**Duct sampling crawler robot**

**Who needs it**
- Duct hygiene firms must prove how dirty a ventilation duct is. Their staff can't reach far past the hatch.
- They run the robots daily and pay for repairs, so their own staff must be able to do the common ones.

**What it does**
- A battery-driven crawler goes in through a hatch, is driven by video, looks ahead and behind, and samples the duct floor.
- One trip brings back a dry dust sample for weighing and a wiped sample for microbe culture, each from 50 cm² as the test method asks.
- The dust sampler sweeps at least 85 % of its area.

**Targets**
- Size: at most 350 mm long, 180 mm wide and 120 mm high, whatever moves.
- Mass: at most 4.5 kg.
- Reach: 30 m from the hatch, within 4 minutes on the level.
- Climbs 30° and holds there; crosses 20 mm ledges.
- Samples on floors that are 2 mm out of flat.
- Runs 4 hours on a charge, driving on the level for 40 % of the time and sampling for 10 %.
- 11.1 V lithium supply, 70 W at most.
- The tether has an RJ45 plug and a pull line. The line's fixing takes 100 N, and the robot can be drawn out after a lost link or a low battery.

**Environment and service**
- Dry dust in steel ducts; wiped clean, never washed.
- Sampling tools change without tools. Worn running gear changes with hand tools and without opening the electronics.

**Business**
- 200 a year, at no more than 2,000 dollars each to make.
- We are a small instrument maker with machining, assembly and electronics benches. Local suppliers cast, mould, print, extrude, cut and bend, and coat.

## Design

**What the duct asks for**

At the 4.5 kg limit, a 30° slope takes 4.5 × 9.81 × sin 30° = 22 N and a grip coefficient of 0.58. Thirty metres in 4 minutes is 7.5 m/min. A 50 cm² circle is 79.8 mm across, and two of them must fit between the running gear. A ledge must not catch the belly, yet the samplers must reach the floor, so every millimetre of ground clearance costs lift travel.

**Layout: two circles in a narrow body**

| Choice | Taken | Weighed | Why it loses |
|---|---|---|---|
| Sampler places | two cups in line, 94 mm apart | side by side | two 86.4 mm cups take 173 of the 180 mm |
| | | one cup, tools swapped | a 60 m round trip between samples |
| Running gear | tracks | four wheels | a 20 mm ledge between the wheels meets a belly at 12 mm; a higher belly needs as much more lift stroke |
| Hull sides | 7 mm milled plate | bent sheet | no depth for threads and dowels in its edges |
| | | casting | a pattern to pay for, and the same seats still to machine |
| Track | bought timing belt with rubber backing | own moulded track | a mould spread over 400 tracks a year works against the cost aim |
| Drive | worm gearmotor | planetary gearmotor | needs a brake to hold on the slope |

The hull is a box: two side walls, two end plates, a sheet floor and a lid. The lift stands between the cups, the battery lies behind, and the controller lies on a deck over the lift. The nose stays behind the tracks' front curve, so a ledge across the duct meets rubber first.

**Tracks that hold on a slope**

The belt has 134 teeth of 5 mm and runs on pulleys of 44 teeth. One turn moves the robot 220 mm, so 50 rpm gives 11 m/min.

- Torque: 22 N shared by two tracks at 35 mm pitch radius needs 0.39 N m each. The motor gives 0.8 N m rated and 1.6 N m at its 2 A limit.
- Bearings: two belt runs at 60 N pull 120 N, 15 mm from the inner drive bearing. With 8 mm between the pair, the outer one takes 120 × 15 / 8 = 225 N, about a fifth of a 688 bearing's dynamic rating.
- Key: 1.6 N m at 4 mm radius is 400 N on a face of 4 × 0.8 mm, or 125 MPa in the aluminium hub, which yields at about 275 MPa.
- Idler axle: 120 N acts 11.7 mm outside its block. On 8 mm diameter that is 28 MPa.

An acetal guide backs both runs, so the belt carries the robot between the wheels as well. The idler moves 3 mm for tension.

**Getting both cups down on an uneven floor**

Raised, the lips stand 2.5 mm inside the belly. One lift lowers both cups by 18 mm, and each cup floats 6 mm on three springs. A flat floor uses 2.75 mm of that, which leaves 3.25 mm for a high spot and 2.75 mm for a low one.

Each spring has about 0.2 N/mm. Squeezed by 12.25 mm, three give 7.2 N, and with the cup's weight about 8 N presses on the floor. Both cups take 16 N of the robot's 39 N, so the tracks stay down. At full float the springs push back with 18 N in all; the lift gives 40 N. Its M6 × 1 screw locks itself, so the cups stay up without power.

**Taking the samples**

The front cup has two rubber blades on spiral arms, swept back so that they plough dust to the rim. They sweep from radius 3 to 39.2 mm: (39.2² − 3²) / 39.9² = 96 %. A turbine draws the dust into a bag and blows the air back into the cup. At an estimated 1.2 l/s, an 8.4 mm nozzle gives over 21 m/s along the rim.

The rear cup turns a felt strip on a sprung chuck. The blades press with an estimated 3 N; at a mean radius of 25 mm and friction of 0.8 that takes 0.06 N m, against 0.1 N m rated. Magnets hold both tools and pins turn them, so they change by hand.

**Looking both ways**

The front camera tilts through 200° in a notch of the lid, and a fixed camera looks back. The head weighs about 80 g. With its centre about 5 mm off the axis it needs 0.004 N m, and the servo gives 0.08. Turning over, it reaches 109 mm above the ground.

**Pieces at 200 a year**

| Pieces | Material | Process | What that asks of the shape |
|---|---|---|---|
| Walls, end plates, lid, side covers | aluminium 6061-T6 | milled, anodised | few set-ups; wall pockets leave 2.5 mm to save mass |
| Motor brackets, tension blocks, bridge, carriage, cup carriers | aluminium 6061-T6 | milled | related seats cut from one side |
| Lamp holder, camera cradle and housing | aluminium 6061-T6 | milled, anodised | rounded inside corners |
| Pulleys, discs, tool holder, wiper hub | aluminium 6061-T6 | turned, then milled or drilled | round blanks |
| Axles, spacers, pins, rods, lift screw | stainless steel 303 | turned; keyways milled | plain steps |
| Floor, deck, camera cover | aluminium 5052-H32 | laser, bent | one thickness each |
| Cups, return duct, bag connector | resin | printed | air ways inside without a mould |
| Track guides, pivot bush | acetal | milled, turned | sliding faces |
| Tool plates | stainless steel 430 | laser; strip holder bent | magnetic |
| Blades, lips, seals | NBR, foam, felt | laser | flat blanks |
| Lift nut, guide bushes | brass, phosphor bronze | milled, turned | soft against steel |

Motors, servo, turbine, bearings, backed belts, battery, cameras, lamps, video module and sockets are bought, so operators can order them as spares.

**Leads that ride on the lift**

Three leads go to the moving cups. Each is tied to its cup and, straight above, to the deck, with 64 mm free between. The ties stand 26 mm apart when raised and 44.7 mm on the lower stop, so the loop never pulls tight. The camera's leads pass through its hollow pivot into a loose coil, which shares out the twist. Data comes in by an RJ45 socket on the rear plate, since radio in a steel duct can't be relied on for 30 m.

**Building and repairing it**

The sampler is built with its lift and stood on the floor plate. The equipped side walls follow, then nose, tail, deck, controller, battery and lid. The tracks go on from outside, and the bag and the tools come last.

To change a belt, take off the wheel discs, slacken the idler, undo four guide screws, and draw guide, cover and belt off together. The hull stays shut.

**Check against the brief**

- Size: met, 309 × 160 mm, and 109 mm high with the camera turning over.
- Mass: met, about 4.0 kg.
- Two samples of 50 cm²: met for the dust cup's 79.8 mm circle; missed for the wiped one. The felt's corners reach 39.5 of 39.9 mm, which wipes 49 cm², so the strip must be 0.8 mm longer. Area swept for dust: met, 96 %; how much of the dust reaches the bag is to be tested.
- 30 m in 4 minutes: met on speed, 2.7 minutes; the tether's drag is to be tested.
- 30° slope: the worm holds, and the weight takes 0.39 of the rated 0.8 N m; whether the rest covers the guides' friction and the tether's drag has to be measured. Grip on dusty steel is to be tested.
- 20 mm ledge: the hull clears it; grip is to be tested.
- Floor 2 mm out: met by the float where the floor lies high or low under a whole cup. Missed for hollows and bumps within one cup: the lips follow hollows only to 0.75 mm, the blades to 1 mm and the felt to 1.5 mm, and the blades' arms run only 1.5 mm above the floor. Lips, blades and felt must follow the floor 2 mm up and down, and the arms must clear a 2 mm bump; what that costs in pressing force, in torque and in room under the bag's inlet has to be worked out and tested.
- 4 hours: not shown yet, even with the headlights off and the camera's lamps dimmed. 6 W steady, 5.5 W × 0.4 for driving and 16 W × 0.1 for sampling make 9.8 W; 44 Wh would last 4.5 hours if all of it could be used. But the controller stops the tracks at 9.9 V, so the charge left there and the draw with the tether have to be measured; if they cost more than the spare 5 Wh, the pack must grow. Driving all the time with every lamp on, it lasts about two hours.
- 11.1 V: met. 70 W: met by the controller's limit. A peak of 6.3 A would make 70 W at 11.1 V, but 79 W on a full pack at 12.6 V. So the controller measures the whole draw and throttles the tracks to hold it to 5 A; 5 × 12.6 = 63 W leaves a tenth for the limit's own error. That takes some of the tracks' peak torque: 1.3 A off their 4 A leaves 1.35 A each, still more than the 1.1 A that gives the rated 0.8 N m.
- Tether, 100 N: met. The M4 eye's stem sees 11 MPa, its ring about 64 MPa, and each of the rear plate's upper screws 29 N. The plate bends over 107 mm between its screws, with about 17 MPa.
- Drawing out: met on the level for a lost link or a low battery, when the controller raises the cups. The worms keep the tracks locked, so they slide: 39 N at a friction of 0.8 takes 31 N. Over ledges it is to be tested. A sudden loss of all power leaves the cups down, as the lift locks itself. That stays open: a way to raise them without the pack has to be worked out, or the robot proved to come out over ledges with them down.
- Dust: to be tested. Felt round the cups keeps most of it out, and each wall is drilled only for what it carries, as the other wall's four screw holes would stay open behind its side cover. Two dips in the rear cup's skirt, which clear the drive motors, still leave small gaps when that cup is down. The lid has no gasket, so the robot can't be washed.
- Service: met for tools, belts, guides and pulleys; missed for the drive motors and the drive axles' bearings, which come out only with the hull open. Each drive must become a unit that comes out sideways through its wall once the pulley is off, with a plug in its lead that can be reached from there; the opening, the wall's strength and a new seat for the deck have to be worked out. The bag changes only with the scraper off, and lifting the deck means cutting three ties.
- 2,000 dollars: not costed; parts and assembly must be priced for 200 a year before release. The bought belt, printed cups and laser-cut sheet serve it.

The model that follows doesn't yet have the longer felt, the tools and lips that follow 2 mm or the drives that come out sideways. All three hold up its release, since without them the robot misses what you asked for.

design.py (build123d, millimetres) builds the pieces and their assembly, and ends with product, the parts list, where each made piece names the folder of its shop programs. Its other words: bodies: what moves as one, the first standing still; joins: how the copies of a body hold; joints: a tree, each at 0 in the pose drawn; after: joints that move first; stops: copies that meet at the end of a range; couples: gears, screws, belts and cables; followers: pushed along until they touch; rolls: how it runs on the floor; springs: their two ends; cables: drawn only; order: each copy with the way it comes from, and how far; show: about six seconds of the product at work; along: threaded on before the wire is fixed; in_place: wound, tied or threaded where it sits; limbs: a latch, tab or flap that bends as part of its piece; yearly: how many are made in a year; spec: the ratings, loads, sizes and flows of such a product; turn: leaves its place by turning; lead: screwed in along its way; drives: what moves each axis; tools: tool points with their payload. Part 1 of 4:

FILE: design.py
"""Duct sampling crawler robot: two tracks, a flip camera and two sampling cups on a lift.

x runs across the robot (its left side is +x), the nose is at -y, z is up from the duct floor.
"""
from functools import cache
from math import atan2, cos, degrees, pi, radians, sin, sqrt, tan

from build123d import *


# ---- Fastenings
PITCH = {1.6: 0.35, 2: 0.4, 2.5: 0.45, 3: 0.5, 4: 0.7, 6: 1}  # ISO 261 coarse
CLEARANCE = {1.6: 1.8, 2: 2.4, 2.5: 2.9, 3: 3.4, 4: 4.5}  # ISO 273 medium
COUNTERBORE = {3: 6.5}  # DIN 974-1, row 1
SINK = 0.1  # countersunk heads lie this far under the face
LEAD = 0.3  # lead-in chamfer of bores and shafts
PRESS = 0.01  # bearing seats N7: this much under the ring
SIDES = (1, -1)  # left, right

# ---- Hull
HULL_X, WALL, END_Y, PLATE = 57, 7, 139.5, 5
IN_X, IN_Y = HULL_X - WALL, END_Y - PLATE
WALL_X = HULL_X - WALL / 2
SEAT_Z, CHIN_Z, SEAM = 85.5, 27, 0.2
BELLY_Z, FLOOR_T = 12, 2.5
FLOOR_Z = BELLY_Z + FLOOR_T
CHIN_Y, CHIN_BEND_Y, FLOOR_STEP_Y = -120.5, -115.5, -112
FLOOR_BEND_R, FLOOR_FLANGES = 3, [(0, CHIN_BEND_Y, -90, 2 * IN_X - 0.6, 42, 20.3)]  # x, y, heading, width, angle, leg
FLOOR_SCREWS_Y, FLOOR_DOWELS_Y, END_DOWEL_Z = (-100, -16, 70, 124), (-88, 110), 66
DOWEL, DOWEL_OUT, DOWEL_HOLE, DOWEL_SLOT = (3, 8), 2, 3.1, 4.2  # ISO 2338; of each pair, one stands in a hole and one in a slot
FRONT_SCREWS_Z, REAR_SCREWS_Z, HULL_TAP = (32, 79.5), (22, 79.5), 7
EAR_X, BROW_Z, EAR_R = 48, 66, 1.6
WALL_POCKETS, WALL_POCKET_DEPTH = [(-97, -29, 26, 58), (-9, 80, 32.5, 55.5), (-46, 30, 63, 80), (86, 124, 68, 80)], 4.5  # y0, y1, z0, z1

# ---- Lid
LID_X, LID_TOP, LID_CORNER, LID_EDGE = 77, 95.5, 12, 0.6
RIB_HEIGHT, PLATEAU_X, RIB_X = 3.5, 35, (50, 57.5)
NOSE_R, FENDER_X = 56, HULL_X + SEAM
NOTCH_X, NOTCH_Y, NOTCH_R, HUMP_X = 25.5, -82, 3.2, 31
RECESS, RECESS_Y, RECESS_DEPTH = (28, 64), 101, 1.5
LID_SCREW_X, LID_SCREWS_Y = 68, (-60, 40)
CEILING_Z, TONGUE_CHAMFER = 89.5, 0.8
VAULT, VAULT_Y, VAULT_Z = (64, 112), -20, 93  # headroom over the lift and the controller
TAB_X, TAB_WIDTH, TAB_SCREW_Y = 72.5, 18, 4.5

# ---- Tracks: backed belt HTD 670-5M-15 on pulleys of 44 teeth, whose flanges stand 2 mm over the teeth and cover the belt's body
AXLE_Y, AXLE_Z = 112.5, 42
BELT_PITCH, TEETH, BELT_WIDTH, BELT_BODY = 5, 44, 15, 1.75
PITCH_R, TOOTH_ANGLE = TEETH * BELT_PITCH / 2 / pi, 360 / TEETH
BELT_LENGTH = 4 * AXLE_Y + TEETH * BELT_PITCH
PULLEY_R, BELT_TOOTH_R = PITCH_R - 0.57, 1.45
BELT_BACK_R, GROOVE_R, GROOVE_ROOT_R = PULLEY_R + BELT_BODY, 1.6, PULLEY_R - 2.2
CLEAT_PITCH, CLEAT_WIDTH, CLEAT_DEPTH, CLEAT_ROOT_R, CLEAT_START = 10, 7.7, 1.5, 1.1, 9  # pitch and start are measured along the belt's cords
FLARE = (1.2, 0.4)  # the flanges' rims lead the belt in
PULLEY_X, PULLEY_WIDTH, FLANGE_T, FLANGE_RELIEF = 59, 17.5, 1.5, 1.6  # 16 between the flanges, for a 15 belt to ISO 13050 (14.2 to 15.8 wide)
DISC_X = PULLEY_X + PULLEY_WIDTH
TRACK_X = (PULLEY_X + FLANGE_T + DISC_X) / 2
DISC_D, DISC_T, CROWN_D, CROWN_HEIGHT, CROWN_BLEND, DISC_SCREW_R = 73, 1.5, (48, 43), 2, 3, 28.5
DISC_CLOCK, IDLER_CLOCK, DRIVE_CLOCK = -50, 90 + 8 * TOOTH_ANGLE, 90
SPIGOT_D, SPIGOT, DISC_HOLLOW = 62, 1.5, (13.5, 3.5)  # the hollow's rim shuts in the idler's bearings
HUB_FACE = PULLEY_WIDTH - SPIGOT
PULLEY_POCKET, DISC_TAP = (12.5, 25, 13), 6  # inner radius, outer radius, depth

# ---- Wheel bearings, axles and drives
BEARING, SMALL_BEARING = (8, 16, 5, 10.6), (6, 13, 5, 8.2)  # 688 and 686: bore, outside, width, inner ring
AXLE_D, SEAT_D, BEARING_W = BEARING[0], BEARING[1] - PRESS, BEARING[2]
JOURNAL_D, COLLAR_D, SHOULDER_D, SPACER = AXLE_D - 0.01, 10.5, 13.6, 3
BEARING_STEP, SLEEVE = BEARING_W + SPACER, (11.2, 15.9)  # the sleeve parts the outer rings and centres the spacer
SNAP_RING, SNAP_GROOVE = (13.1, 16.6, 1), 1.1  # SB 16: bore, outside, thickness
DRIVE_BEARING_X, IDLER_BEARING_X = 51, 61.5
HUB_X, HUB_RECESS_D = DRIVE_BEARING_X + 2 * BEARING_STEP, 20.5
KEY, KEY_LENGTH, KEY_DEPTH, KEY_X = 2, 6, 1.2, 70.7  # DIN 6885 for shafts of 6 to 8
AXLE_END_X, AXLE_TAP = 74.7, 8
MOTOR_X, MOTOR_SHAFT, COUPLING_D, COUPLING_X, COUPLING_BORE = 34, (6, 14), 13, (35, 49), 13.5
SET_SCREW_X = 41
MOTOR_HOLES = [(y, z) for y in (9, -24) for z in (9, -9)]  # face of the 4632 worm gearmotor: 33 x 18, M3
BRACKET_Y, BRACKET_Z, BOSS_D, BOSS_X = (-29, 14), 21, 18.5, 66.3  # the boss stands clear of the motor screws' counterbores
BRACKET_HOLES = [(y, z) for y in (8, -13) for z in (16.5, -16.5)]
BRACKET_POCKET, MOTOR_SEAT, KEY_WAY_D = (16, 15.5), 4, 5
BLOCK_T, BLOCK, SLIDER, SLIDER_R, SLIDER_T, TENSION = 6, (22, 43), (14, 25), 1.6, WALL - 0.2, 1.5
BLOCK_SCREW_Z, BLOCK_RECESS, ACCESS_D = 17.5, (7.6, 1.5), 8  # the clamp screws are reached through the idler, with its disc off
JACK_Z, JACK_LENGTH = FRONT_SCREWS_Z[0] - AXLE_Z, 16  # the jack screw lies behind the front plate's lower screw: with that out, a 1.5 key reaches it
STUB = 12.5

# ---- Side covers and track guides
COVER_Y, COVER_Z, COVER_ARC_R, COVER_T = 78, (-35.5, 32.5), 41, 2  # its lower edge guides the ground run from outside
PANEL_Z, PANEL_Y, PANEL_ARC_R, PANEL_HEIGHT = (-33.5, 30), (75, 68), 44.5, 0.8
COVER_SCREWS, POST = [(y, z) for y in (55, -55) for z in (22, -22)], (8, 8)
GUIDE_Y, GUIDE_Z, GUIDE_WINDOW, GUIDE_PILOT = 76, 32.1, (126, 53), (5.8, 3.5)  # the cover screws' heads place the guide in blind holes of the wall
GUIDE_LIP_Y, GUIDE_LIP_Z, GUIDE_LIP_R = 84, 36, DISC_D / 2 + 0.5
GUIDE_SCREWS = [(y, z) for y in (80.5, -80.5) for z in (25, -25)]  # reached from outside, in the gaps between cover and wheels

# ---- Headlights
BEZEL, BEZEL_HEIGHT, BEZEL_CHAMFER = (86, 31), 5, 4.5
LAMP_X, LAMP_Z, LAMP_D, LAMP_LIP = 21, 43.5, 19, 0.8
OPTIC, STAR_T, LAMP_BORE = (20, 10.4), 1.6, 20.2  # 20 mm TIR optic on a 20 mm star
HOLDER_X, HOLDER_Z, HOLDER_T, HOLDER_SCREWS_X = 39.5, (31, 61.5), 8, (-35, 0, 35)
STAR_SEAT, THERMAL_PAD = OPTIC[1] + STAR_T + LAMP_LIP - PLATE - BEZEL_HEIGHT, (2, 1.6)  # the pad free and squeezed
PAD_SEAT = STAR_SEAT + THERMAL_PAD[1]
LAMP_WIRE_Z, LAMP_WIRE_D, STAR_NOTCH, CRADLE_SCREW_X = -7.6, 4.8, (7.4, 3.2), 12  # the leads pass a notch in the star's rim

# ---- Camera head, about its pivot
PIVOT_Y, PIVOT_Z, TILT = -123, 83.5, 10
HEAD_X, HEAD_FRONT, HEAD_BACK, HEAD_TOP, HEAD_BOTTOM = 21, -23, 14, 14, -12
HEAD_ROUNDS, HEAD_CHAMFER, HEAD_COVER_T = (4, 2), 1, 2
LENS_BORE, SPOT_X, SPOT_BORE, SPOT_DEPTH = 16.4, 14.2, 8.2, 4
HEAD_ROOM, CAMERA_SEAT, CAMERA_BODY = (28, 20.6), -14, (22, 19, 23)
CAMERA_HOLES, CAMERA_PILOT = [(9, 7.5), (-9, -7.5)], (4, 2.5)  # in the head, two screws stand in the camera's front; their heads centre it and clock it to 0.5 deg
SPOT_LEAD, SPOT_TURN, SPOT_NOTCH = 2.4, 52, (2.5, 2.4)  # the lead hole lies under a notch in the board's rim, inward of straight down
HEAD_SCREWS = [(x, z) for x in (17, -17) for z in (4.5, -8)]
PIVOT_D, PIVOT_BORE, PIVOT_SEAT, PIVOT_LENGTH = 6, 4.3, 5.5, 18
BUSH_D, BUSH_FLANGE, HORN, HORN_SCREW_Z = 8, (12, 4.3), (16, 4.2), 5.2
CRADLE_WALL, CRADLE_BACK, CRADLE_FLOOR, CRADLE_CORNER = 7, 3, 3, 14
BUSH_CAP, BUSH_CAP_SCREW_Y = (22, 1.5), 7  # length and thickness
SERVO_Y, SERVO_WIDTH, SERVO_SCREWS_Y = (-5.75, 17.25), 11.5, (-8, 19.5)
BUNDLE_D, LEAD_CLIP, LEAD_CLIP_AT, LEAD_CLIP_TAP = 3.2, (6, 1, 7), (25, -3), 4.7  # the head's three leads; their clip's width, wall and reach, and its y and z

# ---- Sampler
LIFT_Y, CUP_Y, ROD_X, ROD_D, ROD_FOOT_HOLE = -16, 47, 34, 6, 3.1
STROKE, OVERRUN, FLOAT = 18, 0.7, 6  # from switch to switch; on to the metal stops; of each cup under the carriage
CUPS_Y = (LIFT_Y - CUP_Y, LIFT_Y + CUP_Y)
CUP_BORE, CUP_D, CUP_HOLE_D, ROOF_T = 79.8, 86.4, 88.4, 2  # 50 cm2 each
CUP_SKIRT, LIP_PILOT, MOTOR_RELIEF = (1.5, 3.5), (1, 1.2), (23, 12.9)  # width and height, twice; the drive motors' axes and the room round them
BELLY_SEAL = (95, 5)  # felt round both cups: outside and thickness
# Raised, the lips stand 2.5 inside the belly and the tools 1.75 or more. On a flat floor each cup floats 2.75, and its springs and weight press with 8 N:
# the belly seal takes 1, the tool 2.4 to 3 and the lip the rest (soft foam, 8 kPa at a quarter's squeeze).
LIP_Z, LIP_T, LIP_SQUEEZE = FLOOR_Z, 3, 0.75
CARRIER_Z, CARRIER_T, CARRIER_D, CARRIER_ARM, PILOT = 29, 9.5, 23.8, (8, 5.5), (22.2, 1.2)
SPRING_R, CUP_SCREW_R, SPRING_SEAT = 16, 23, (6.6, 2.5)
SPRING, SHOULDER = (6, 0.4, 22, 6.5), (4, 16)  # outside, wire, free length, coils; diameter, length
MOTOR_WEB, N20_SCREW, N20_SHAFT = 1.5, 4.5, (3, 15)
CARRIAGE_Z, CARRIAGE_T, SPINE, YOKE_D, CROSS_ARM, TRIP_X = CARRIER_Z + CARRIER_T + FLOAT, 6, 9, 22, 13, 49
CARRIAGE_HUB, MOTOR_WAY, COLLAR_WAY = (12, 24, 11), (15, 13), (23, 12.5)
GUIDE_BUSH, NUT, NUT_SCREW_X = (8, 10), (39, 10, 5), 16  # the bush's seat and shoulder
BRIDGE_Z, DECK_Z, BRIDGE, ROD_SOCKET, LIFT_MOTOR_Z = CARRIAGE_Z + CARRIAGE_T + OVERRUN, 63, (80, 20), 7, 61.5
LIFT_COLLAR, LIFT_TIP_Z, LIFT_MOTOR_POCKET, RETAINER_X = (11, 4.6), 20.3, (17, 15), 8.3
SHIM, CLIP, CLIP_GROOVE = (6, 8, 0.3), (5, 11, 0.7), 0.8  # DIN 6799 5
TOOL_D, TOOL_TOP_Z = 22, CARRIER_Z - 1.75  # the heads of both rotors
TOOL_SET_Z = TOOL_TOP_Z - 2
# Scraper: each arm is swept back by 50 deg, steeper than dust holds on rubber, and so ploughs the dust out to the rim.
SPIRAL_START, SPIRAL_ANGLE, SPIRAL_R, SPIRAL_TURN = 3, 50, (6, 14, 34), 60  # three arcs from that radius
BLADE_T, BLADE_HEIGHT, BLADE_LAY = 0.5, 4, 1  # the blade reaches so far under the squeezed lip
BLADE_PLATE, BLADE_HUB, BLADE_ARM = 1.5, 7.5, 4  # thickness; widths round the pins and of the arms
TOOL_Z, MAGNET = LIP_Z + LIP_SQUEEZE - BLADE_LAY + BLADE_HEIGHT, (12, 3)
TOOL_PIN_R, TOOL_PIN_D, TOOL_PIN, TOOL_PIN_ANGLE = 8.5, 3, (4, 1.2, 0.8), 60  # lengths: in its seat, in the tool, of the point
# Wiper: its chuck has springs of its own. The felt meets the floor 0.75 before the lip and uses 1.5 of the 2.5 of travel, with 2.4 N;
# felt, foam and cup together stray by 0.95 at most, which leaves 1.9 to 3 N.
STRIP_HOLDER, STRIP_LENGTH, STRIP_T, STRIP_LEAD = (75, 10, 1), 78, 4, 0.75
STRIP_FLANGES = [(0, s * STRIP_HOLDER[1] / 2, s * 90, STRIP_HOLDER[0], 90, 1.5) for s in SIDES]
CHUCK_Z, CHUCK_T, CHUCK_TRAVEL, CHUCK_MAGNET, CHUCK_MAGNET_X = LIP_Z - STRIP_LEAD + STRIP_T + STRIP_HOLDER[2], 2, 2.5, (5, 2), 3.2
CHUCK_PIN_R, CHUCK_PIN_HEAD, CHUCK_PIN_D, CHUCK_PIN_TIP = 8.2, (3.6, 0.7), (2.5, 2), (1.2, 1.3)  # diameters in hub and chuck; lengths in the tool and of the point
CHUCK_SPRING, CHUCK_SPRING_R, HUB_POCKET = (4, 0.3, 8.5, 5), 7.5, 3.2  # outside, wire, free length, coils
TOWER_X, TOWER_Y, TOWER_D, TOWER_BORE, TOWER_HEIGHT = 25, 11, 30.4, 27.4, 41.5
BAG_MOUTH, BAG_SEAT, TURBINE, TURBINE_SEAT = 23, 9, (27, 24), 16
BAG_RING, BAG_RING_Z, BAYONET_D, BAYONET_DEPTH = (19.5, 2), 8.4, 23.8, 6  # the O-ring is squeezed by an eighth
BAYONET_LEAD, BAYONET_RAMP, BAYONET_LAND = 24, 72, 30  # degrees of ramp, and of the flat land after it
LUG, LUG_Z, LUG_ANGLES = (2.4, 13.1), 3.5, (-30, 180)  # the lugs' diameter and reach; set unevenly, they go in one way only
CATCH, CATCH_COLLAR, CATCH_BALL, CATCH_AT = (4, 5), (4.6, 0.9), (3, 0.8), (11.5, 80, 3)  # ball plunger: the ball's size and stand; the collar's radius, angle and height
BAG_INLET, STANDPIPE, SNORKEL, FIN, FLAP = 9, (13, 20), (11, 5.7, 4.5), (11, 2.5, 6), (11.6, 0.5)  # the snorkel's outside, offset and gap to the duct floor
NOZZLE_D, NOZZLE_AT = 8.4, (5, 2, 5)  # 1.2 l/s leave it at 21 m/s, aslant along the rim, and enter under the snorkel at 9 m/s
DUCT_GAP, DUCT_HEIGHT, DUCT_SCREW_X, DUCT_EAR = 1.4, 13, 43.5, (7, 4)
SWITCH_HOLES_Y, SWITCH_T, PLUNGER_Y = (-6.5, 6.5), 5.3, 2.85
SWITCH_REACH, SWITCH_TRAVEL = 6.4, 0.8  # sealed microswitch D2HW: it trips 6.4 +/- 0.2 from its holes and gives 1.3 more
SWITCHES_Z = (CARRIAGE_Z + CARRIAGE_T + SWITCH_REACH, CARRIAGE_Z - STROKE - SWITCH_REACH)

# ---- Deck, boards and battery
DECK_T, DECK_X, DECK_Y = 1.5, 49, (-29, 104.5)
BATTERY, BATTERY_Y, PAD, PAD_SQUEEZE = (73, 65, 22), 75, (56, 44, 2), 0.5
BATTERY_FRONT = BATTERY_Y - BATTERY[1] / 2
BAY_TAB, BAY_LEG, SIDE_TAB_Y = 28, 11.5, 65
BATTERY_STOP, STOP_OVER = (BAY_TAB + 4, 12, 2), 1.5  # foam lines each tab and stands out over its edges: the pack touches no metal
DECK_FLANGES = [(x, y, heading, BAY_TAB, 90, BAY_LEG) for s in SIDES for x, y, heading in ((s * BATTERY[0] / 2, SIDE_TAB_Y, 90 - s * 90), (0, BATTERY_Y + s * BATTERY[1] / 2, s * 90))]
DECK_SCREW_X, DECK_SCREW_Y, BRIDGE_SCREW_X = 43, -22, 22
STANDOFF = (4.2, 6)
BOARD, BOARD_Y, BOARD_NOTCH = (92, 73, 1.6), 1.5, (18, 26)
BOARD_HOLES, BOARD_HOLE_D = [(s * 42, y) for s in SIDES for y in (-22, 34)], 2.7
PLUGS = {  # the middle of each socket on the controller
    "battery": (-13, 21), "switch": (14.5, 21), "charge": (-12, 33), "left track": (28, 33), "right track": (-28, 33), "lift": (20, -13),
    "limits": (34.5, -30), "scraper": (-14, -30), "wiper": (-41, 14), "turbine": (15, -30), "servo": (23.5, -30), "video": (-41, 3),
    "camera lamps": (-26, -30), "headlights": (-41, -10), "rear lamps": (-41, 24),
}
MODULE, MODULE_AT, MODULE_SPACER = (36, 1.6), (11, 44), (2.7, 5, 2)  # on the right wall, at y and z
MODULE_HOLES = [(MODULE_AT[0] + y, MODULE_AT[1] + z) for y in (-15, 15) for z in (-15, 15)]
MODULE_SOCKETS = {"controller": (14, 56, 7, 4), "front camera": (5, 56, 7, 4), "rear camera": (26, 53, 4, 6), "data": (26, 44, 4, 10)}  # y, z and size

# ---- Service loops of the three leads that ride on the lift
LOOPS = {"turbine": (16, -31, 0), "scraper": (-16, -31, 180), "wiper": (-30, 18, -45)}  # x and y of the two ties, one over the other, and the way that the loop points
LOOP_LEG, LOOP_DROP = 11.5, 8  # from each tie to the loop's half circle; the lead comes down to the cup's roof so far behind its tie
TIE_BAND, TIE_HEAD, TIE_GRIP = (1.8, 0.8), (3.2, 2.4, 3), 1.3  # along the lead and thick; along, across and high; the room that a tight tie leaves its lead
TIE_BAR, TIE_WINDOW, TIE_EAR = (3, DECK_T), (4, 3), 9  # each tie binds its lead to a bar of this section; the deck's windows beside the bar, and the length of its ears
SADDLE, SADDLE_TUNNEL = (7, 6.5), (2.4, 1.5)  # length and height

# ---- Rear plate, as seen from behind
REAR_CAMERA, REAR_SPOT, EYE_AT = (0, 71), (18, 66), (0, 55.5)
PANEL_HOLES = {"switch": (-37, 74, 16.2), "antenna": (-20.5, 79, 6.5), "charge": (0, 35, 12.2), "data": (35.5, 73, 20.2)}  # the data plug stands clear of a 60 mm step


# ======== Features that many pieces share
def turned(*corners):
    """A solid of revolution about Z through (radius, z) corners; a third size rounds its corner."""
    with BuildPart() as solid:
        with BuildSketch(Plane.XZ) as section:
            Polygon(*[c[:2] for c in corners], align=None)
            for r, z, blend in (c for c in corners if len(c) > 2):
                fillet(section.vertices().sort_by_distance((r, z))[0], blend)
        revolve(axis=Axis.Z)
    return solid.part


def drilled(d, depth, lead=0, point=False):
    """A hole down from z = 0, with a lead-in and a drill's point if asked."""
    mouth = [(d / 2 + lead, 0), (d / 2, -lead)] if lead else [(d / 2, 0)]
    return turned((0, 0), *mouth, (d / 2, -depth), (0, -depth - 0.3 * d * point))


def tapped(d, depth):
    """A blind thread, with its core hole two pitches deeper."""
    core, end = d - PITCH[d], depth + 2 * PITCH[d]
    return turned((0, 0), (d / 2, 0), (d / 2, -depth), (core / 2, -depth), (core / 2, -end), (0, -end - 0.3 * core))


def sink_d(d):
    return 2.24 * d + 2 * SINK  # ISO 10642


def countersunk(d, depth):
    r, top = CLEARANCE[d] / 2, sink_d(d) / 2
    return turned((0, 0), (top, 0), (r, r - top), (r, -depth), (0, -depth))


def counterbored(d, seat, depth):
    r, top = CLEARANCE[d] / 2, COUNTERBORE[d] / 2
    return turned((0, 0), (top, 0), (top, -seat), (r, -seat), (r, -depth), (0, -depth))


def facing(at, way, across=None):
    """The place at a point whose z looks along way."""
    return Location(Plane(origin=at, x_dir=across, z_dir=way))


def cut(tool, points, way=(0, 0, 1)):
    """Takes a hole out of the part in hand at each point of a face that looks along way."""
    with Locations(*[facing(p, way) for p in points]):
        add(tool, mode=Mode.SUBTRACT)


def level(points, z):
    return [(x, y, z) for x, y in points]


def fold(flanges, t, r):
    """Adds flanges (x, y, heading, width, angle, leg) of inside radius r to the sheet in hand; they bend up."""
    for x, y, heading, width, angle, leg in flanges:
        with Locations(Location((x, y, 0), (0, 0, heading))):
            add(flange(t, r, width, angle, leg))


def flange(t, r, width, angle, leg):
    way = Vector(cos(radians(angle)), sin(radians(angle))) * leg
    with BuildPart() as bend:
        with BuildSketch(Plane.XZ):
            with BuildLine():
                inner, outer = (CenterArc((0, r + t), radius, -90, angle) for radius in (r, r + t))
                Polyline(inner @ 1, inner @ 1 + way, outer @ 1 + way, outer @ 1)
                Line(inner @ 0, outer @ 0)
            make_face()
        extrude(amount=width / 2, both=True)
    return bend.part


def oblong(x0, x1, y0, y1, r=0, mode=Mode.ADD):
    """A rectangle between bounds, with rounded corners, in the sketch in hand."""
    with Locations(((x0 + x1) / 2, (y0 + y1) / 2)):
        RectangleRounded(x1 - x0, y1 - y0, r, mode=mode) if r else Rectangle(x1 - x0, y1 - y0, mode=mode)


def ring(bore, outside, length):
    return turned((bore / 2, 0), (outside / 2, 0), (outside / 2, length), (bore / 2, length))


def on_circle(r, count, start=0):
    return [(r * cos(a := radians(start + 360 * k / count)), r * sin(a)) for k in range(count)]


def round_inside(r):
    """Rounds all inside corners of the sketch in hand."""
    offset(amount=r)
    offset(amount=-r)


def dowel_seats(points, heading):
    """A hole at the first point and a slot at the second, in the sketch in hand."""
    with Locations(points[0]):
        Circle(DOWEL_HOLE / 2)
    with Locations(points[1]):
        SlotOverall(DOWEL_SLOT, DOWEL_HOLE, rotation=heading)


UP, DOWN, BASE = (0, 0, 1), (0, 0, -1), (Align.CENTER, Align.CENTER, Align.MIN)


# ======== Hull
def nose_z(y):
    """Height of the lid's top over its seat."""
    return LID_TOP - SEAT_Z - NOSE_R + sqrt(NOSE_R**2 - min(y + AXLE_Y, 0) ** 2)


def nose_section(x, drop, bottom):
    """The lid's side view at x, with its top dropped."""
    top, front = LID_TOP - SEAT_Z - drop, -END_Y - 1
    with BuildSketch(Plane.YZ.offset(x)) as section:
        with BuildLine():
            nose = RadiusArc((front, nose_z(front) - drop), (-AXLE_Y, top), NOSE_R)
            Polyline(nose @ 1, (END_Y + 1, top), (END_Y + 1, bottom), (front, bottom), nose @ 0)
        make_face()
    return section.sketch


def lid_room():
    """The hollow under the lid, with pockets for its tabs"""
    with BuildSketch() as room:
        RectangleRounded(2 * IN_X, 2 * IN_Y, 4.2)
        for y in LID_SCREWS_Y:
            oblong(-TAB_X - 0.5, TAB_X + 0.5, y - TAB_WIDTH / 2 - 0.3, y + TAB_WIDTH / 2 + 0.3, 4.2)
    return room.sketch


@cache
def make_lid():
    """z = 0 is the seat on the walls."""
    top, bottom, fender = LID_TOP - SEAT_Z, BROW_Z + SEAM - SEAT_Z, LID_TOP - SEAT_Z - RIB_HEIGHT
    with BuildPart() as lid:
        extrude(nose_section(0, 0, -30), RIB_X[1], dir=(1, 0, 0))
        extrude(nose_section(RIB_X[1], 0, -30), RIB_HEIGHT * sqrt(2), dir=(1, 0, -1))
        extrude(nose_section(RIB_X[1] + RIB_HEIGHT, RIB_HEIGHT, -30), 20, dir=(1, 0, 0))
        mirror(about=Plane.YZ)
        with BuildSketch(Plane.XY.offset(bottom)):
            RectangleRounded(2 * LID_X, 2 * END_Y, LID_CORNER)
        extrude(amount=40, mode=Mode.INTERSECT)
        flanks = [f for f in lid.faces() if abs(f.normal_at().Z) < 0.01]
        crown = [e for f in lid.faces() if f.normal_at().Z > 0.1 for e in f.edges()]
        chamfer([e for f in flanks for e in f.edges() if e in crown], LID_EDGE)
        # valleys between the plateau and the ribs
        with BuildSketch(Plane.XZ):
            for s in SIDES:
                valley = [(PLATEAU_X - 1, top + 1), (PLATEAU_X + RIB_HEIGHT, fender), (RIB_X[0] - RIB_HEIGHT, fender), (RIB_X[0] + 1, top + 1)]
                Polygon(*[(s * x, z) for x, z in valley][::s], align=None)
        extrude(amount=END_Y + 1, both=True, mode=Mode.SUBTRACT)
        # humps over the camera's pivot
        with BuildSketch(Plane.YZ):
            with Locations((PIVOT_Y, PIVOT_Z - SEAT_Z)):
                Circle(LID_TOP - PIVOT_Z)
            oblong(PIVOT_Y, -AXLE_Y, 0, top)
        extrude(amount=HUMP_X, both=True)
        # underside: the fenders follow the nose, and a tongue drops between the front plate's ears
        for s in SIDES:
            extrude(nose_section(s * FENDER_X, top, -30), 25, dir=(s, 0, 0), mode=Mode.SUBTRACT)
        with BuildSketch():
            Rectangle(2 * FENDER_X, 2 * END_Y + 2)
            oblong(SEAM - EAR_X, EAR_X - SEAM, -END_Y - 1, -IN_Y, mode=Mode.SUBTRACT)
        extrude(amount=-30, mode=Mode.SUBTRACT)
        chamfer(lid.faces().sort_by(Axis.Z)[0].edges().filter_by(Axis.Y), TONGUE_CHAMFER)
        extrude(lid_room(), CEILING_Z - SEAT_Z, mode=Mode.SUBTRACT)
        with BuildSketch():
            with Locations((0, VAULT_Y)):
                RectangleRounded(*VAULT, 8.5)
        extrude(amount=VAULT_Z - SEAT_Z, mode=Mode.SUBTRACT)
        # camera notch, label recess and screws
        with BuildSketch():
            oblong(-NOTCH_X, NOTCH_X, -END_Y - 10, NOTCH_Y, NOTCH_R)
        extrude(amount=30, both=True, mode=Mode.SUBTRACT)
        with BuildSketch(Plane.XY.offset(top)):
            with Locations((0, RECESS_Y)):
                RectangleRounded(*RECESS, 3.2)
        extrude(amount=-RECESS_DEPTH, mode=Mode.SUBTRACT)
        cut(countersunk(2.5, fender), [(s * LID_SCREW_X, y, fender) for s in SIDES for y in LID_SCREWS_Y])
    return lid.part


TAB_HOLES = [(WALL_X - IN_X, s * TAB_SCREW_Y) for s in SIDES]


@cache
def make_lid_tab():
    """Reaches from the wall's top out under the fender"""
    t = CEILING_Z - SEAT_Z
    with BuildPart() as tab:
        with BuildSketch():
            oblong(0, TAB_X - IN_X, -TAB_WIDTH / 2, TAB_WIDTH / 2, 4)
        extrude(amount=t)
        cut(countersunk(2.5, t), level(TAB_HOLES, t))
        cut(drilled(2.5, t), [(LID_SCREW_X - IN_X, 0, t)])
    return tab.part


WALL_BRACKET_HOLES = [(AXLE_Y + y, AXLE_Z + z) for y, z in BRACKET_HOLES]
WALL_COVER_HOLES, WALL_GUIDE_HOLES = ([(y, AXLE_Z + z) for y, z in screws] for screws in (COVER_SCREWS, GUIDE_SCREWS))
WALL_BLOCK_HOLES = [(-AXLE_Y, AXLE_Z + s * BLOCK_SCREW_Z) for s in SIDES]
WALL_SWITCH_HOLES = [(LIFT_Y + y, z) for z in SWITCHES_Z for y in SWITCH_HOLES_Y]
WALL_EDGE_HOLES = [  # the way that the edge looks, and its M2.5 holes
    ((-1, 0, 0), [(-IN_Y, z) for z in FRONT_SCREWS_Z]),
    ((1, 0, 0), [(IN_Y, z) for z in REAR_SCREWS_Z]),
    ((0, -1, 0), [(y, FLOOR_Z) for y in FLOOR_SCREWS_Y]),
    ((0, 1, 0), [(y + s * TAB_SCREW_Y, SEAT_Z) for y in LID_SCREWS_Y for s in SIDES]),
]
WALL_DOWELS = [((-1, 0, 0), [(-IN_Y, END_DOWEL_Z)]), ((1, 0, 0), [(IN_Y, END_DOWEL_Z)]), ((0, -1, 0), [(y, FLOOR_Z) for y in FLOOR_DOWELS_Y])]
DOWEL_SEAT = (DOWEL[0] - 2 * PRESS, DOWEL[1] - DOWEL_OUT)
WINDOW = (SLIDER[0] + 2 * TENSION, SLIDER[1] + 0.2)
JACK_MOUTH, JACK_WAY = (-IN_Y, AXLE_Z + JACK_Z), (2.5 - PITCH[2.5], IN_Y - AXLE_Y - SLIDER[0] / 2)  # the plate screw's core hole runs on into the window


@cache
def wall_blank():
    """Drawn in the side view, with its inner face at z = 0."""
    with BuildPart() as wall:
        with BuildSketch():
            Polygon((-IN_Y, CHIN_Z), (CHIN_Y, FLOOR_Z), (IN_Y, FLOOR_Z), (IN_Y, SEAT_Z), (-IN_Y, SEAT_Z), align=None)
            with Locations((-AXLE_Y, AXLE_Z)):
                RectangleRounded(*WINDOW, SLIDER_R, mode=Mode.SUBTRACT)
            with Locations(*WALL_BLOCK_HOLES):
                SlotCenterToCenter(2 * TENSION, CLEARANCE[3], mode=Mode.SUBTRACT)
        extrude(amount=WALL)
        with BuildSketch():
            for pocket in WALL_POCKETS:
                oblong(*pocket, 4.2)
        extrude(amount=WALL_POCKET_DEPTH, mode=Mode.SUBTRACT)
        with BuildSketch(Plane.XY.offset(WALL)):
            with Locations(*WALL_BLOCK_HOLES):
                SlotCenterToCenter(2 * TENSION, BLOCK_RECESS[0])
        extrude(amount=-BLOCK_RECESS[1], mode=Mode.SUBTRACT)
        cut(drilled(*JACK_WAY), [(*JACK_MOUTH, WALL / 2)], (-1, 0, 0))
        cut(drilled(BOSS_D, WALL, LEAD), [(AXLE_Y, AXLE_Z, 0)], DOWN)
        cut(countersunk(3, WALL), level(WALL_BRACKET_HOLES, WALL))
        cut(drilled(*GUIDE_PILOT, LEAD), level(WALL_COVER_HOLES, WALL))
        cut(drilled(2.5, WALL), level(WALL_GUIDE_HOLES, WALL))
        for way, points in WALL_EDGE_HOLES:
            cut(tapped(2.5, HULL_TAP), level(points, WALL / 2), way)
        for way, points in WALL_DOWELS:
            cut(drilled(*DOWEL_SEAT, point=True), level(points, WALL / 2), way)
    return wall.part


@cache
def make_left_wall():
    """Each wall has only the holes of what it carries, so that none stands open to the dust."""
    with BuildPart() as wall:
        add(wall_blank())
        cut(drilled(3, WALL), level(WALL_SWITCH_HOLES, WALL))
    return wall.part


@cache
def make_right_wall():
    with BuildPart() as wall:
        add(mirror(wall_blank(), about=Plane.XY, mode=Mode.PRIVATE))
        cut(drilled(2.5, WALL), level(MODULE_HOLES, 0))
    return wall.part


FRONT_HOLES = [(s * WALL_X, z) for s in SIDES for z in FRONT_SCREWS_Z]
LAMPS = [(s * LAMP_X, LAMP_Z) for s in SIDES]
HOLDER_HOLES = [(x, LAMP_Z) for x in HOLDER_SCREWS_X]
PLATE_DOWELS, PLATE_DOWEL_DEPTH = [(s * WALL_X, END_DOWEL_Z) for s in SIDES], DOWEL_OUT + 0.5


@cache
def make_front_plate():
    """Drawn in the front view, with its inner face at z = 0."""
    face = PLATE + BEZEL_HEIGHT
    with BuildPart() as plate:
        with BuildSketch():
            oblong(-HULL_X, HULL_X, CHIN_Z, SEAT_Z - SEAM)
            oblong(-EAR_X, EAR_X, BROW_Z, SEAT_Z + 5, EAR_R, Mode.SUBTRACT)
        extrude(amount=PLATE)
        with BuildSketch(Plane.XY.offset(PLATE)):
            with Locations((0, LAMP_Z)):
                SlotOverall(*BEZEL)
        extrude(amount=BEZEL_HEIGHT)
        chamfer(plate.faces().sort_by(Axis.Z)[-1].edges(), BEZEL_CHAMFER)
        cut(drilled(LAMP_D, face), level(LAMPS, face))
        cut(drilled(LAMP_BORE, face - LAMP_LIP, LEAD), level(LAMPS, 0), DOWN)
        cut(tapped(3, HULL_TAP), level(HOLDER_HOLES, 0), DOWN)
        cut(countersunk(2.5, PLATE), level(FRONT_HOLES, PLATE))
        with BuildSketch():
            dowel_seats(PLATE_DOWELS, 0)
        extrude(amount=PLATE_DOWEL_DEPTH, mode=Mode.SUBTRACT)
    return plate.part


def spot_leads(x, z):
    """The lead holes of a pair of lamps."""
    return [(s * (x - SPOT_LEAD * sin(radians(SPOT_TURN))), z - SPOT_LEAD * cos(radians(SPOT_TURN))) for s in SIDES]


REAR_HOLES = [(s * WALL_X, z) for s in SIDES for z in REAR_SCREWS_Z]
REAR_SPOTS, REAR_LEADS, HEAD_LEADS = [(s * REAR_SPOT[0], REAR_SPOT[1]) for s in SIDES], spot_leads(*REAR_SPOT), spot_leads(SPOT_X, 0)
REAR_CAMERA_HOLES = [(REAR_CAMERA[0] + x, REAR_CAMERA[1] + z) for x, z in CAMERA_HOLES]
REAR_SPOT_DEPTH, WIRE_D = 3.5, 3.3


@cache
def make_rear_plate():
    """Drawn as seen from behind, with its inner face at z = 0"""
    with BuildPart() as plate:
        with BuildSketch():
            oblong(-HULL_X, HULL_X, FLOOR_Z, SEAT_Z)
            for x, z, d in (*PANEL_HOLES.values(), (*REAR_CAMERA, LENS_BORE)):
                with Locations((x, z)):
                    Circle(d / 2, mode=Mode.SUBTRACT)
        extrude(amount=PLATE)
        cut(countersunk(2.5, PLATE), level(REAR_HOLES, PLATE))
        cut(countersunk(2, PLATE), level(REAR_CAMERA_HOLES, PLATE))
        cut(drilled(SPOT_BORE, REAR_SPOT_DEPTH), level(REAR_SPOTS, PLATE))
        cut(drilled(WIRE_D, PLATE), level(REAR_LEADS, PLATE))
        cut(drilled(4, PLATE), [(*EYE_AT, PLATE)])
        with BuildSketch():
            dowel_seats(PLATE_DOWELS, 0)
        extrude(amount=PLATE_DOWEL_DEPTH, mode=Mode.SUBTRACT)
    return plate.part


FLOOR_HOLES = [(s * WALL_X, y) for s in SIDES for y in FLOOR_SCREWS_Y]
RODS = [(s * ROD_X, LIFT_Y) for s in SIDES]


def floor_base():
    with BuildSketch() as base:
        oblong(-HULL_X, HULL_X, FLOOR_STEP_Y, END_Y)
        oblong(-FLOOR_FLANGES[0][3] / 2, FLOOR_FLANGES[0][3] / 2, CHIN_BEND_Y, FLOOR_STEP_Y)
        with Locations(*[(0, y) for y in CUPS_Y]):
            Circle(CUP_HOLE_D / 2, mode=Mode.SUBTRACT)
        with Locations(*RODS):  # the rods' feet find their own place
            Circle(ROD_FOOT_HOLE / 2, mode=Mode.SUBTRACT)
        with BuildSketch(mode=Mode.SUBTRACT):
            for s in SIDES:
                dowel_seats([(s * WALL_X, y) for y in FLOOR_DOWELS_Y], 90)
    return base.sketch


@cache
def make_floor():
    """Belly plate with its chin and the two sampling openings"""
    with BuildPart() as floor:
        extrude(floor_base(), FLOOR_T)
        fold(FLOOR_FLANGES, FLOOR_T, FLOOR_BEND_R)
        cut(countersunk(2.5, FLOOR_T), level(FLOOR_HOLES, 0), DOWN)
    return floor.part


def make_belly_seal():
    """Stuck on the floor round both cups: it wipes them as they rise and keeps the dust out of the hull"""
    with BuildPart() as felt:
        with BuildSketch():
            with Locations(*[(0, s * CUP_Y) for s in SIDES]):
                Circle(BELLY_SEAL[0] / 2)
            round_inside(2)
            with Locations(*[(0, s * CUP_Y) for s in SIDES]):
                Circle(CUP_D / 2 - 0.05, mode=Mode.SUBTRACT)
        extrude(amount=BELLY_SEAL[1])
    return felt.part


def between_wheels(y, z, r, axle=AXLE_Y):
    """A band between the wheels and two heights, hollowed for both wheels, in the sketch in hand."""
    oblong(-y, y, *z)
    with Locations((axle, 0), (-axle, 0)):
        Circle(r, mode=Mode.SUBTRACT)


def top_and_bottom(sketch):
    rows = sketch.vertices().group_by(Axis.Y)
    return rows[0] + rows[-1]


@cache
def make_side_cover():
    with BuildPart() as cover:
        with BuildSketch() as plate:
            between_wheels(COVER_Y, COVER_Z, COVER_ARC_R)
            fillet(top_and_bottom(plate), 1.5)
        extrude(amount=COVER_T)
        with BuildSketch(Plane.XY.offset(COVER_T)) as panel:
            between_wheels(PANEL_Y[0], PANEL_Z, PANEL_ARC_R)
            for s in SIDES:
                oblong(*sorted((s * PANEL_Y[1], s * COVER_Y)), COVER_Z[0], 0, mode=Mode.SUBTRACT)
            fillet(top_and_bottom(panel), 2)
        extrude(amount=PANEL_HEIGHT)
        chamfer(cover.faces().sort_by(Axis.Z)[-1].edges(), PANEL_HEIGHT - 0.2)
        with Locations(*level(COVER_SCREWS, -POST[1])):
            Cylinder(POST[0] / 2 - 0.05, POST[1], align=BASE)
        cut(tapped(3, HULL_TAP), level(COVER_SCREWS, -POST[1]), DOWN)
    return cover.part


GUIDE_T, GUIDE_LIP_T = DISC_X - HULL_X, PULLEY_X + FLANGE_T - HULL_X


@cache
def make_track_guide():
    """Backs both runs of the belt, guides them from inside with its lips and carries the side cover.
    With the wheel discs off and its four screws out, it comes away with cover and belt, and the hull stays shut"""
    with BuildPart() as guide:
        with BuildSketch() as lips:
            between_wheels(GUIDE_LIP_Y, (-GUIDE_LIP_Z, GUIDE_LIP_Z), GUIDE_LIP_R, AXLE_Y - TENSION)
            fillet(top_and_bottom(lips), 5)
        extrude(amount=GUIDE_LIP_T)
        with BuildSketch() as frame:
            between_wheels(GUIDE_Y, (-GUIDE_Z, GUIDE_Z), COVER_ARC_R + 1)
            fillet(top_and_bottom(frame), 5)
        extrude(amount=GUIDE_T)
        with BuildSketch() as window:
            Rectangle(*GUIDE_WINDOW)
            for y, z in COVER_SCREWS:
                oblong(y - 7 - 5 * (y < 0), y + 7 + 5 * (y > 0), z - 7, z + 7, mode=Mode.SUBTRACT)
            fillet(window.vertices(), 4.2)
        extrude(amount=GUIDE_T, mode=Mode.SUBTRACT)
        cut(drilled(CLEARANCE[3], GUIDE_T), level(COVER_SCREWS, GUIDE_T))
        cut(drilled(POST[0], POST[1], LEAD), level(COVER_SCREWS, GUIDE_T))
        cut(drilled(CLEARANCE[2.5], GUIDE_LIP_T), level(GUIDE_SCREWS, GUIDE_LIP_T))
    return guide.part


# ======== Tracks and wheels
def along_track(s):
    """The axle-line point behind distance s along the pitch line, from the top of the front wheel; x points outward."""
    run, turn = 2 * AXLE_Y, pi * PITCH_R
    half, s = divmod(s, run + turn)
    place = Pos(-AXLE_Y, 0) * Rot(0, 0, 90 + 180 * s / turn) if s < turn else Pos(s - turn - AXLE_Y, 0) * Rot(0, 0, 270)
    return Rot(0, 0, 180 * half) * place


def make_belt():
    with BuildPart() as belt:
        with BuildSketch():
            SlotCenterToCenter(2 * AXLE_Y, 2 * BELT_BACK_R)
            SlotCenterToCenter(2 * AXLE_Y, 2 * PULLEY_R + 0.04, mode=Mode.SUBTRACT)
            with Locations(*[along_track(s) * Pos(GROOVE_ROOT_R + GROOVE_R, 0) for s in range(0, int(BELT_LENGTH), BELT_PITCH)]):
                Circle(BELT_TOOTH_R)
        extrude(amount=BELT_WIDTH / 2, both=True)
    return belt.part


def make_tread():
    """The belt's backing, vulcanised on it round a drum, so that no length of the track prefers the wheels or the runs.
    Its round-rooted grooves are all alike; the bend opens those on the wheels."""
    with BuildPart() as tread:
        with BuildSketch():
            SlotCenterToCenter(2 * AXLE_Y, 2 * AXLE_Z)
            SlotCenterToCenter(2 * AXLE_Y, 2 * BELT_BACK_R, mode=Mode.SUBTRACT)
            for s in range(CLEAT_START, int(BELT_LENGTH), CLEAT_PITCH):
                before, here, after = (along_track(s + k * CLEAT_PITCH / 2) * Pos(AXLE_Z, 0) for k in (-1, 0, 1))
                with Locations(here):
                    RectangleRounded(2 * CLEAT_DEPTH, (after.position - before.position).length - CLEAT_WIDTH, CLEAT_ROOT_R, mode=Mode.SUBTRACT)
        extrude(amount=BELT_WIDTH / 2, both=True)
    return tread.part


PULLEY_SCREWS = on_circle(DISC_SCREW_R, 3, DISC_CLOCK)
TEETH_Z = FLANGE_T + FLANGE_RELIEF
RELIEF_R = GROOVE_ROOT_R - 0.3
IDLER_SHOULDER, HUB_RECESS = IDLER_BEARING_X - PULLEY_X, HUB_X - PULLEY_X
FLANGE_RIM = [(DISC_D / 2 - FLARE[0], FLANGE_T), (DISC_D / 2, FLANGE_T - FLARE[1])]
ACCESS_HOLES = on_circle(BLOCK_SCREW_Z, 2, 90 - IDLER_CLOCK)


@cache
def pulley_blank():
    """Flange at z = 0, 5M teeth, the recess for the disc and a lightening pocket."""
    with BuildPart() as pulley:
        add(turned((0, 0), (DISC_D / 2, 0), *FLANGE_RIM[::-1], (RELIEF_R, FLANGE_T), (RELIEF_R, TEETH_Z), (PULLEY_R, TEETH_Z), (PULLEY_R, PULLEY_WIDTH), (0, PULLEY_WIDTH)))
        with BuildSketch(Plane.XY.offset(TEETH_Z)):
            with PolarLocations(GROOVE_ROOT_R + 3, TEETH):
                SlotOverall(6, 2 * GROOVE_R)
        extrude(amount=PULLEY_WIDTH, mode=Mode.SUBTRACT)
        cut(drilled(SPIGOT_D, SPIGOT, LEAD), [(0, 0, PULLEY_WIDTH)])
        with BuildSketch(Plane.XY.offset(HUB_FACE)):
            Circle(PULLEY_POCKET[1])
            Circle(PULLEY_POCKET[0], mode=Mode.SUBTRACT)
        extrude(amount=-PULLEY_POCKET[2], mode=Mode.SUBTRACT)
        cut(tapped(2.5, DISC_TAP), level(PULLEY_SCREWS, HUB_FACE))
    return pulley.part


KEYWAY_TO = AXLE_D / 2 + KEY - KEY_DEPTH + 0.2


@cache
def make_drive_pulley():
    with BuildPart() as pulley:
        add(pulley_blank())
        cut(drilled(AXLE_D, HUB_FACE), [(0, 0, HUB_FACE)])
        cut(drilled(HUB_RECESS_D, HUB_RECESS), [(0, 0, 0)], DOWN)
        cut(drilled(AXLE_D, 1, LEAD), [(0, 0, HUB_RECESS)], DOWN)
        with BuildSketch():
            oblong(0, KEYWAY_TO, -KEY / 2, KEY / 2)
        extrude(amount=PULLEY_WIDTH, mode=Mode.SUBTRACT)
    return pulley.part


@cache
def make_idler_pulley():
    with BuildPart() as pulley:
        add(pulley_blank())
        cut(drilled(SHOULDER_D, HUB_FACE), [(0, 0, HUB_FACE)])
        cut(drilled(SEAT_D, HUB_FACE - IDLER_SHOULDER, LEAD), [(0, 0, HUB_FACE)])
        cut(drilled(ACCESS_D, HUB_FACE), level(ACCESS_HOLES, HUB_FACE))
    return pulley.part


DISC_CROWN = [(CROWN_D[1] / 2, DISC_T + CROWN_HEIGHT, CROWN_BLEND), (CROWN_D[0] / 2, DISC_T, CROWN_BLEND), (DISC_D / 2 - 0.4, DISC_T), (DISC_D / 2, DISC_T - 0.4)]

DISC_SPIGOT = [(SPIGOT_D / 2 - 0.03 - LEAD, 0.1 - SPIGOT), (SPIGOT_D / 2 - 0.03, 0.1 - SPIGOT + LEAD), (SPIGOT_D / 2 - 0.03, 0), (DISC_D / 2 - FLARE[0], 0), (DISC_D / 2, FLARE[1])]


@cache
def make_wheel_disc():
    """The belt's outer flange; its crown hides the axle screw. z = 0 seats on the pulley."""
    with BuildPart() as disc:
        add(turned((0, DISC_SPIGOT[0][1]), *DISC_SPIGOT, *DISC_CROWN[::-1], (0, DISC_CROWN[0][1])))
        cut(drilled(*DISC_HOLLOW), [(0, 0, -SPIGOT)], DOWN)
        cut(countersunk(2.5, DISC_T + SPIGOT), level(PULLEY_SCREWS, DISC_T))
    return disc.part


def shaft_end(r, z, way):
    """The two corners of a chamfered end at z that looks along way, from the axis outward."""
    return [(r - LEAD, z), (r, z - way * LEAD)]


DRIVE_JOURNAL = AXLE_END_X - DRIVE_BEARING_X
COUPLING_Z = [x - DRIVE_BEARING_X for x in COUPLING_X]
DRIVE_AXLE = [*shaft_end(JOURNAL_D / 2, DRIVE_JOURNAL, 1), (JOURNAL_D / 2, 0), (COLLAR_D / 2, 0), (COLLAR_D / 2, COUPLING_Z[1]), (COUPLING_D / 2, COUPLING_Z[1]), *shaft_end(COUPLING_D / 2, COUPLING_Z[0], -1)[::-1]]


@cache
def make_drive_axle():
    """z = 0 is the shoulder at the inner bearing; the head takes the motor's shaft"""
    with BuildPart() as axle:
        add(turned((0, DRIVE_JOURNAL), *DRIVE_AXLE, (0, COUPLING_Z[0])))
        cut(drilled(MOTOR_SHAFT[0], COUPLING_BORE, LEAD), [(0, 0, COUPLING_Z[0])], DOWN)
        cut(tapped(3, AXLE_TAP), [(0, 0, DRIVE_JOURNAL)])
        cut(drilled(4, COUPLING_D / 2), [(COUPLING_D / 2, 0, SET_SCREW_X - DRIVE_BEARING_X)], (1, 0, 0))
        with BuildSketch(Plane.YZ.offset(AXLE_D / 2 - KEY_DEPTH)):
            with Locations((0, KEY_X - DRIVE_BEARING_X)):
                SlotOverall(KEY_LENGTH, KEY, rotation=90)
        extrude(amount=KEY, mode=Mode.SUBTRACT)
    return axle.part


IDLER_COLLAR = IDLER_BEARING_X - IN_X - SLIDER_T
IDLER_HALF = [*shaft_end(JOURNAL_D / 2, IDLER_COLLAR / 2 + STUB, 1), (JOURNAL_D / 2, IDLER_COLLAR / 2), (COLLAR_D / 2, IDLER_COLLAR / 2)]


@cache
def make_idler_axle():
    """Alike at both ends"""
    end = IDLER_HALF[0][1]
    with BuildPart() as axle:
        add(turned((0, end), *IDLER_HALF, *[(r, -z) for r, z in IDLER_HALF[::-1]], (0, -end)))
        for s in SIDES:
            cut(tapped(3, AXLE_TAP), [(0, 0, s * end)], (0, 0, s))
    return axle.part


SPACER_BORE = AXLE_D + 0.1


@cache
def make_bearing_spacer():
    r = SPACER_BORE / 2
    return turned((r + LEAD, 0), (COLLAR_D / 2, 0), (COLLAR_D / 2, SPACER), (r + LEAD, SPACER), (r, SPACER - LEAD), (r, LEAD))


@cache
def make_bearing_sleeve():
    """As long as the spacer, so that no force of the press or the axle screw passes through the balls"""
    return ring(*SLEEVE, SPACER)


BRACKET_T, BOSS = IN_X - MOTOR_X, BOSS_X - IN_X
SNAP_X = DRIVE_BEARING_X + BEARING_STEP + BEARING_W


@cache
def make_motor_bracket():
    """z = 0 seats on the wall; the boss pilots in it and holds both bearings"""
    with BuildPart() as bracket:
        with BuildSketch():
            oblong(*BRACKET_Y, -BRACKET_Z, BRACKET_Z, 3)
        extrude(amount=-BRACKET_T)
        add(turned((0, 0), (BOSS_D / 2 - 0.02, 0), *shaft_end(BOSS_D / 2 - 0.02, BOSS, 1)[::-1], (0, BOSS)))
        cut(drilled(SHOULDER_D, BOSS + BRACKET_T), [(0, 0, BOSS)])
        cut(drilled(SEAT_D, BOSS_X - DRIVE_BEARING_X, LEAD), [(0, 0, BOSS)])
        cut(drilled(SNAP_RING[1], SNAP_GROOVE), [(0, 0, SNAP_X - IN_X)], DOWN)
        cut(drilled(*BRACKET_POCKET), [(0, 0, -BRACKET_T)], DOWN)
        cut(counterbored(3, MOTOR_SEAT, BRACKET_T), level(MOTOR_HOLES, 0))
        cut(tapped(3, HULL_TAP), level(BRACKET_HOLES, 0))
        for s in SIDES:
            cut(drilled(KEY_WAY_D, BRACKET_Z), [(0, s * BRACKET_Z, SET_SCREW_X - IN_X)], (0, s, 0))
            cut(tapped(3, HULL_TAP), [(DECK_SCREW_Y, s * BRACKET_Z, DECK_SCREW_X - IN_X)], (0, s, 0))
    return bracket.part


@cache
def make_tension_block():
    """z = 0 seats on the wall's inside and covers its window and slots; the jack screw in the slider pushes off the window's rear edge"""
    with BuildPart() as block:
        with BuildSketch():
            RectangleRounded(*BLOCK, 5)
        extrude(amount=-BLOCK_T)
        with BuildSketch():
            RectangleRounded(*SLIDER, SLIDER_R)
        extrude(amount=SLIDER_T)
        chamfer(block.faces().sort_by(Axis.Z)[-1].edges(), LEAD)
        cut(drilled(AXLE_D, SLIDER_T + BLOCK_T, LEAD), [(0, 0, SLIDER_T)])
        cut(drilled(3, BLOCK_T), [(0, s * BLOCK_SCREW_Z, 0) for s in SIDES])
        cut(drilled(3, SLIDER[0]), [(SLIDER[0] / 2, JACK_Z, WALL / 2)], (1, 0, 0))
    return block.part


# ======== Lamps and camera
LAMP_WIRES = [(x, z + LAMP_WIRE_Z) for x, z in LAMPS]
CRADLE_SCREWS = [(s * CRADLE_SCREW_X, HOLDER_T / 2 - IN_Y) for s in SIDES]


@cache
def make_lamp_holder():
    """Presses both lamps into the front plate, cools them and carries the camera; z = 0 seats on the plate"""
    with BuildPart() as holder:
        with BuildSketch():
            oblong(-HOLDER_X, HOLDER_X, *HOLDER_Z, 3)
        extrude(amount=-HOLDER_T)
        cut(drilled(LAMP_BORE, PAD_SEAT), level(LAMPS, 0))
        cut(drilled(LAMP_WIRE_D, HOLDER_T), level(LAMP_WIRES, 0))
        cut(drilled(CLEARANCE[3], HOLDER_T), level(HOLDER_HOLES, 0))
        cut(tapped(3, HULL_TAP), [(x, HOLDER_Z[1], -HOLDER_T / 2) for x, _ in CRADLE_SCREWS], (0, 1, 0))
    return holder.part


def make_thermal_pad():
    """Leads a headlight's heat into the holder and keeps the optic tight"""
    with BuildPart() as sheet:
        with BuildSketch():
            Circle(OPTIC[0] / 2 - 0.2)
            with Locations((0, LAMP_WIRE_Z - 2)):
                SlotCenterToCenter(4, LAMP_WIRE_D, rotation=90, mode=Mode.SUBTRACT)
        extrude(amount=THERMAL_PAD[0])
    return sheet.part


CRADLE_X, CRADLE_Z = NOTCH_X + CRADLE_WALL, (HOLDER_Z[1] - PIVOT_Z, CEILING_Z - SEAM - PIVOT_Z)
CRADLE_HOLES = [(x, y - PIVOT_Y) for x, y in CRADLE_SCREWS]
BUSH_CAP_X, BUSH_CAP_HOLES, BUSH_CAP_TAP = CRADLE_WALL / 2 - CRADLE_X, [(0, s * BUSH_CAP_SCREW_Y) for s in SIDES], 5.5
LEAD_CLIP_HOLE = (-CRADLE_X, LEAD_CLIP_AT[0], LEAD_CLIP_AT[1] - LEAD_CLIP[2])


@cache
def make_camera_cradle():
    """Lines the lid's notch and carries the servo; the head, with its leads, pivot and bush, drops into an open slot. The origin is on the tilt axis."""
    floor, front = CRADLE_Z[0] + CRADLE_FLOOR, SEAM - IN_Y - PIVOT_Y
    with BuildPart() as cradle:
        with BuildSketch(Plane.XY.offset(CRADLE_Z[0])) as plan:
            oblong(-CRADLE_X, CRADLE_X, front, NOTCH_Y + CRADLE_BACK - PIVOT_Y)
            fillet(plan.vertices().group_by(Axis.Y)[-1], CRADLE_CORNER)
        extrude(amount=CRADLE_Z[1] - CRADLE_Z[0])
        with BuildSketch(Plane.XY.offset(floor)):
            oblong(-NOTCH_X, NOTCH_X, front - 10, NOTCH_Y - PIVOT_Y, NOTCH_R)
        extrude(amount=40, mode=Mode.SUBTRACT)
        with BuildSketch(Plane.XY.offset(-SERVO_WIDTH / 2 - 0.2)):
            oblong(0, CRADLE_X, SERVO_Y[0] - 0.2, SERVO_Y[1] + 0.2)
        extrude(amount=20, mode=Mode.SUBTRACT)
        cut(drilled(2, CRADLE_WALL), [(CRADLE_X, y, 0) for y in SERVO_SCREWS_Y], (1, 0, 0))
        for z, y0, y1 in ((-BUSH_D / 2, -BUSH_D / 2, BUSH_D / 2), (BUSH_D / 2, front, BUSH_CAP[0] / 2 + SEAM)):
            with BuildSketch(Plane.XY.offset(z)):
                oblong(-CRADLE_X, 0, y0, y1)
            extrude(amount=20, mode=Mode.SUBTRACT)
        cut(tapped(2, BUSH_CAP_TAP), [(BUSH_CAP_X, y, BUSH_D / 2) for _, y in BUSH_CAP_HOLES])
        cut(countersunk(3, CRADLE_FLOOR), level(CRADLE_HOLES, floor))
        cut(tapped(2.5, LEAD_CLIP_TAP), [LEAD_CLIP_HOLE], (-1, 0, 0))
    return cradle.part


def bush_cap_base():
    with BuildSketch() as base:
        RectangleRounded(CRADLE_WALL, BUSH_CAP[0], 0.5)
    return base.sketch


@cache
def make_bush_cap():
    """Shuts the bush in its slot"""
    with BuildPart() as cap:
        extrude(bush_cap_base(), BUSH_CAP[1])
        cut(countersunk(2, BUSH_CAP[1]), level(BUSH_CAP_HOLES, BUSH_CAP[1]))
    return cap.part


HEAD_REAR, HEAD_SHELF = HEAD_BACK - HEAD_COVER_T, HEAD_TOP - HEAD_COVER_T
HEAD_WALL, HEAD_TAP = HEAD_X - HEAD_ROOM[0] / 2, 5


def head_section():
    """The housing's side view; the cover lies on the shelf behind the pivot."""
    with BuildSketch() as section:
        Polygon((HEAD_FRONT, HEAD_BOTTOM), (HEAD_REAR, HEAD_BOTTOM), (HEAD_REAR, HEAD_SHELF), (0, HEAD_SHELF), (0, HEAD_TOP), (HEAD_FRONT, HEAD_TOP), align=None)
        for corner, r in (((HEAD_FRONT, HEAD_TOP), HEAD_ROUNDS[0]), ((HEAD_FRONT, HEAD_BOTTOM), HEAD_ROUNDS[1]), ((HEAD_REAR, HEAD_SHELF), HEAD_COVER_T + 0.3)):
            fillet(section.vertices().sort_by_distance(corner)[0], r)
    return section.sketch
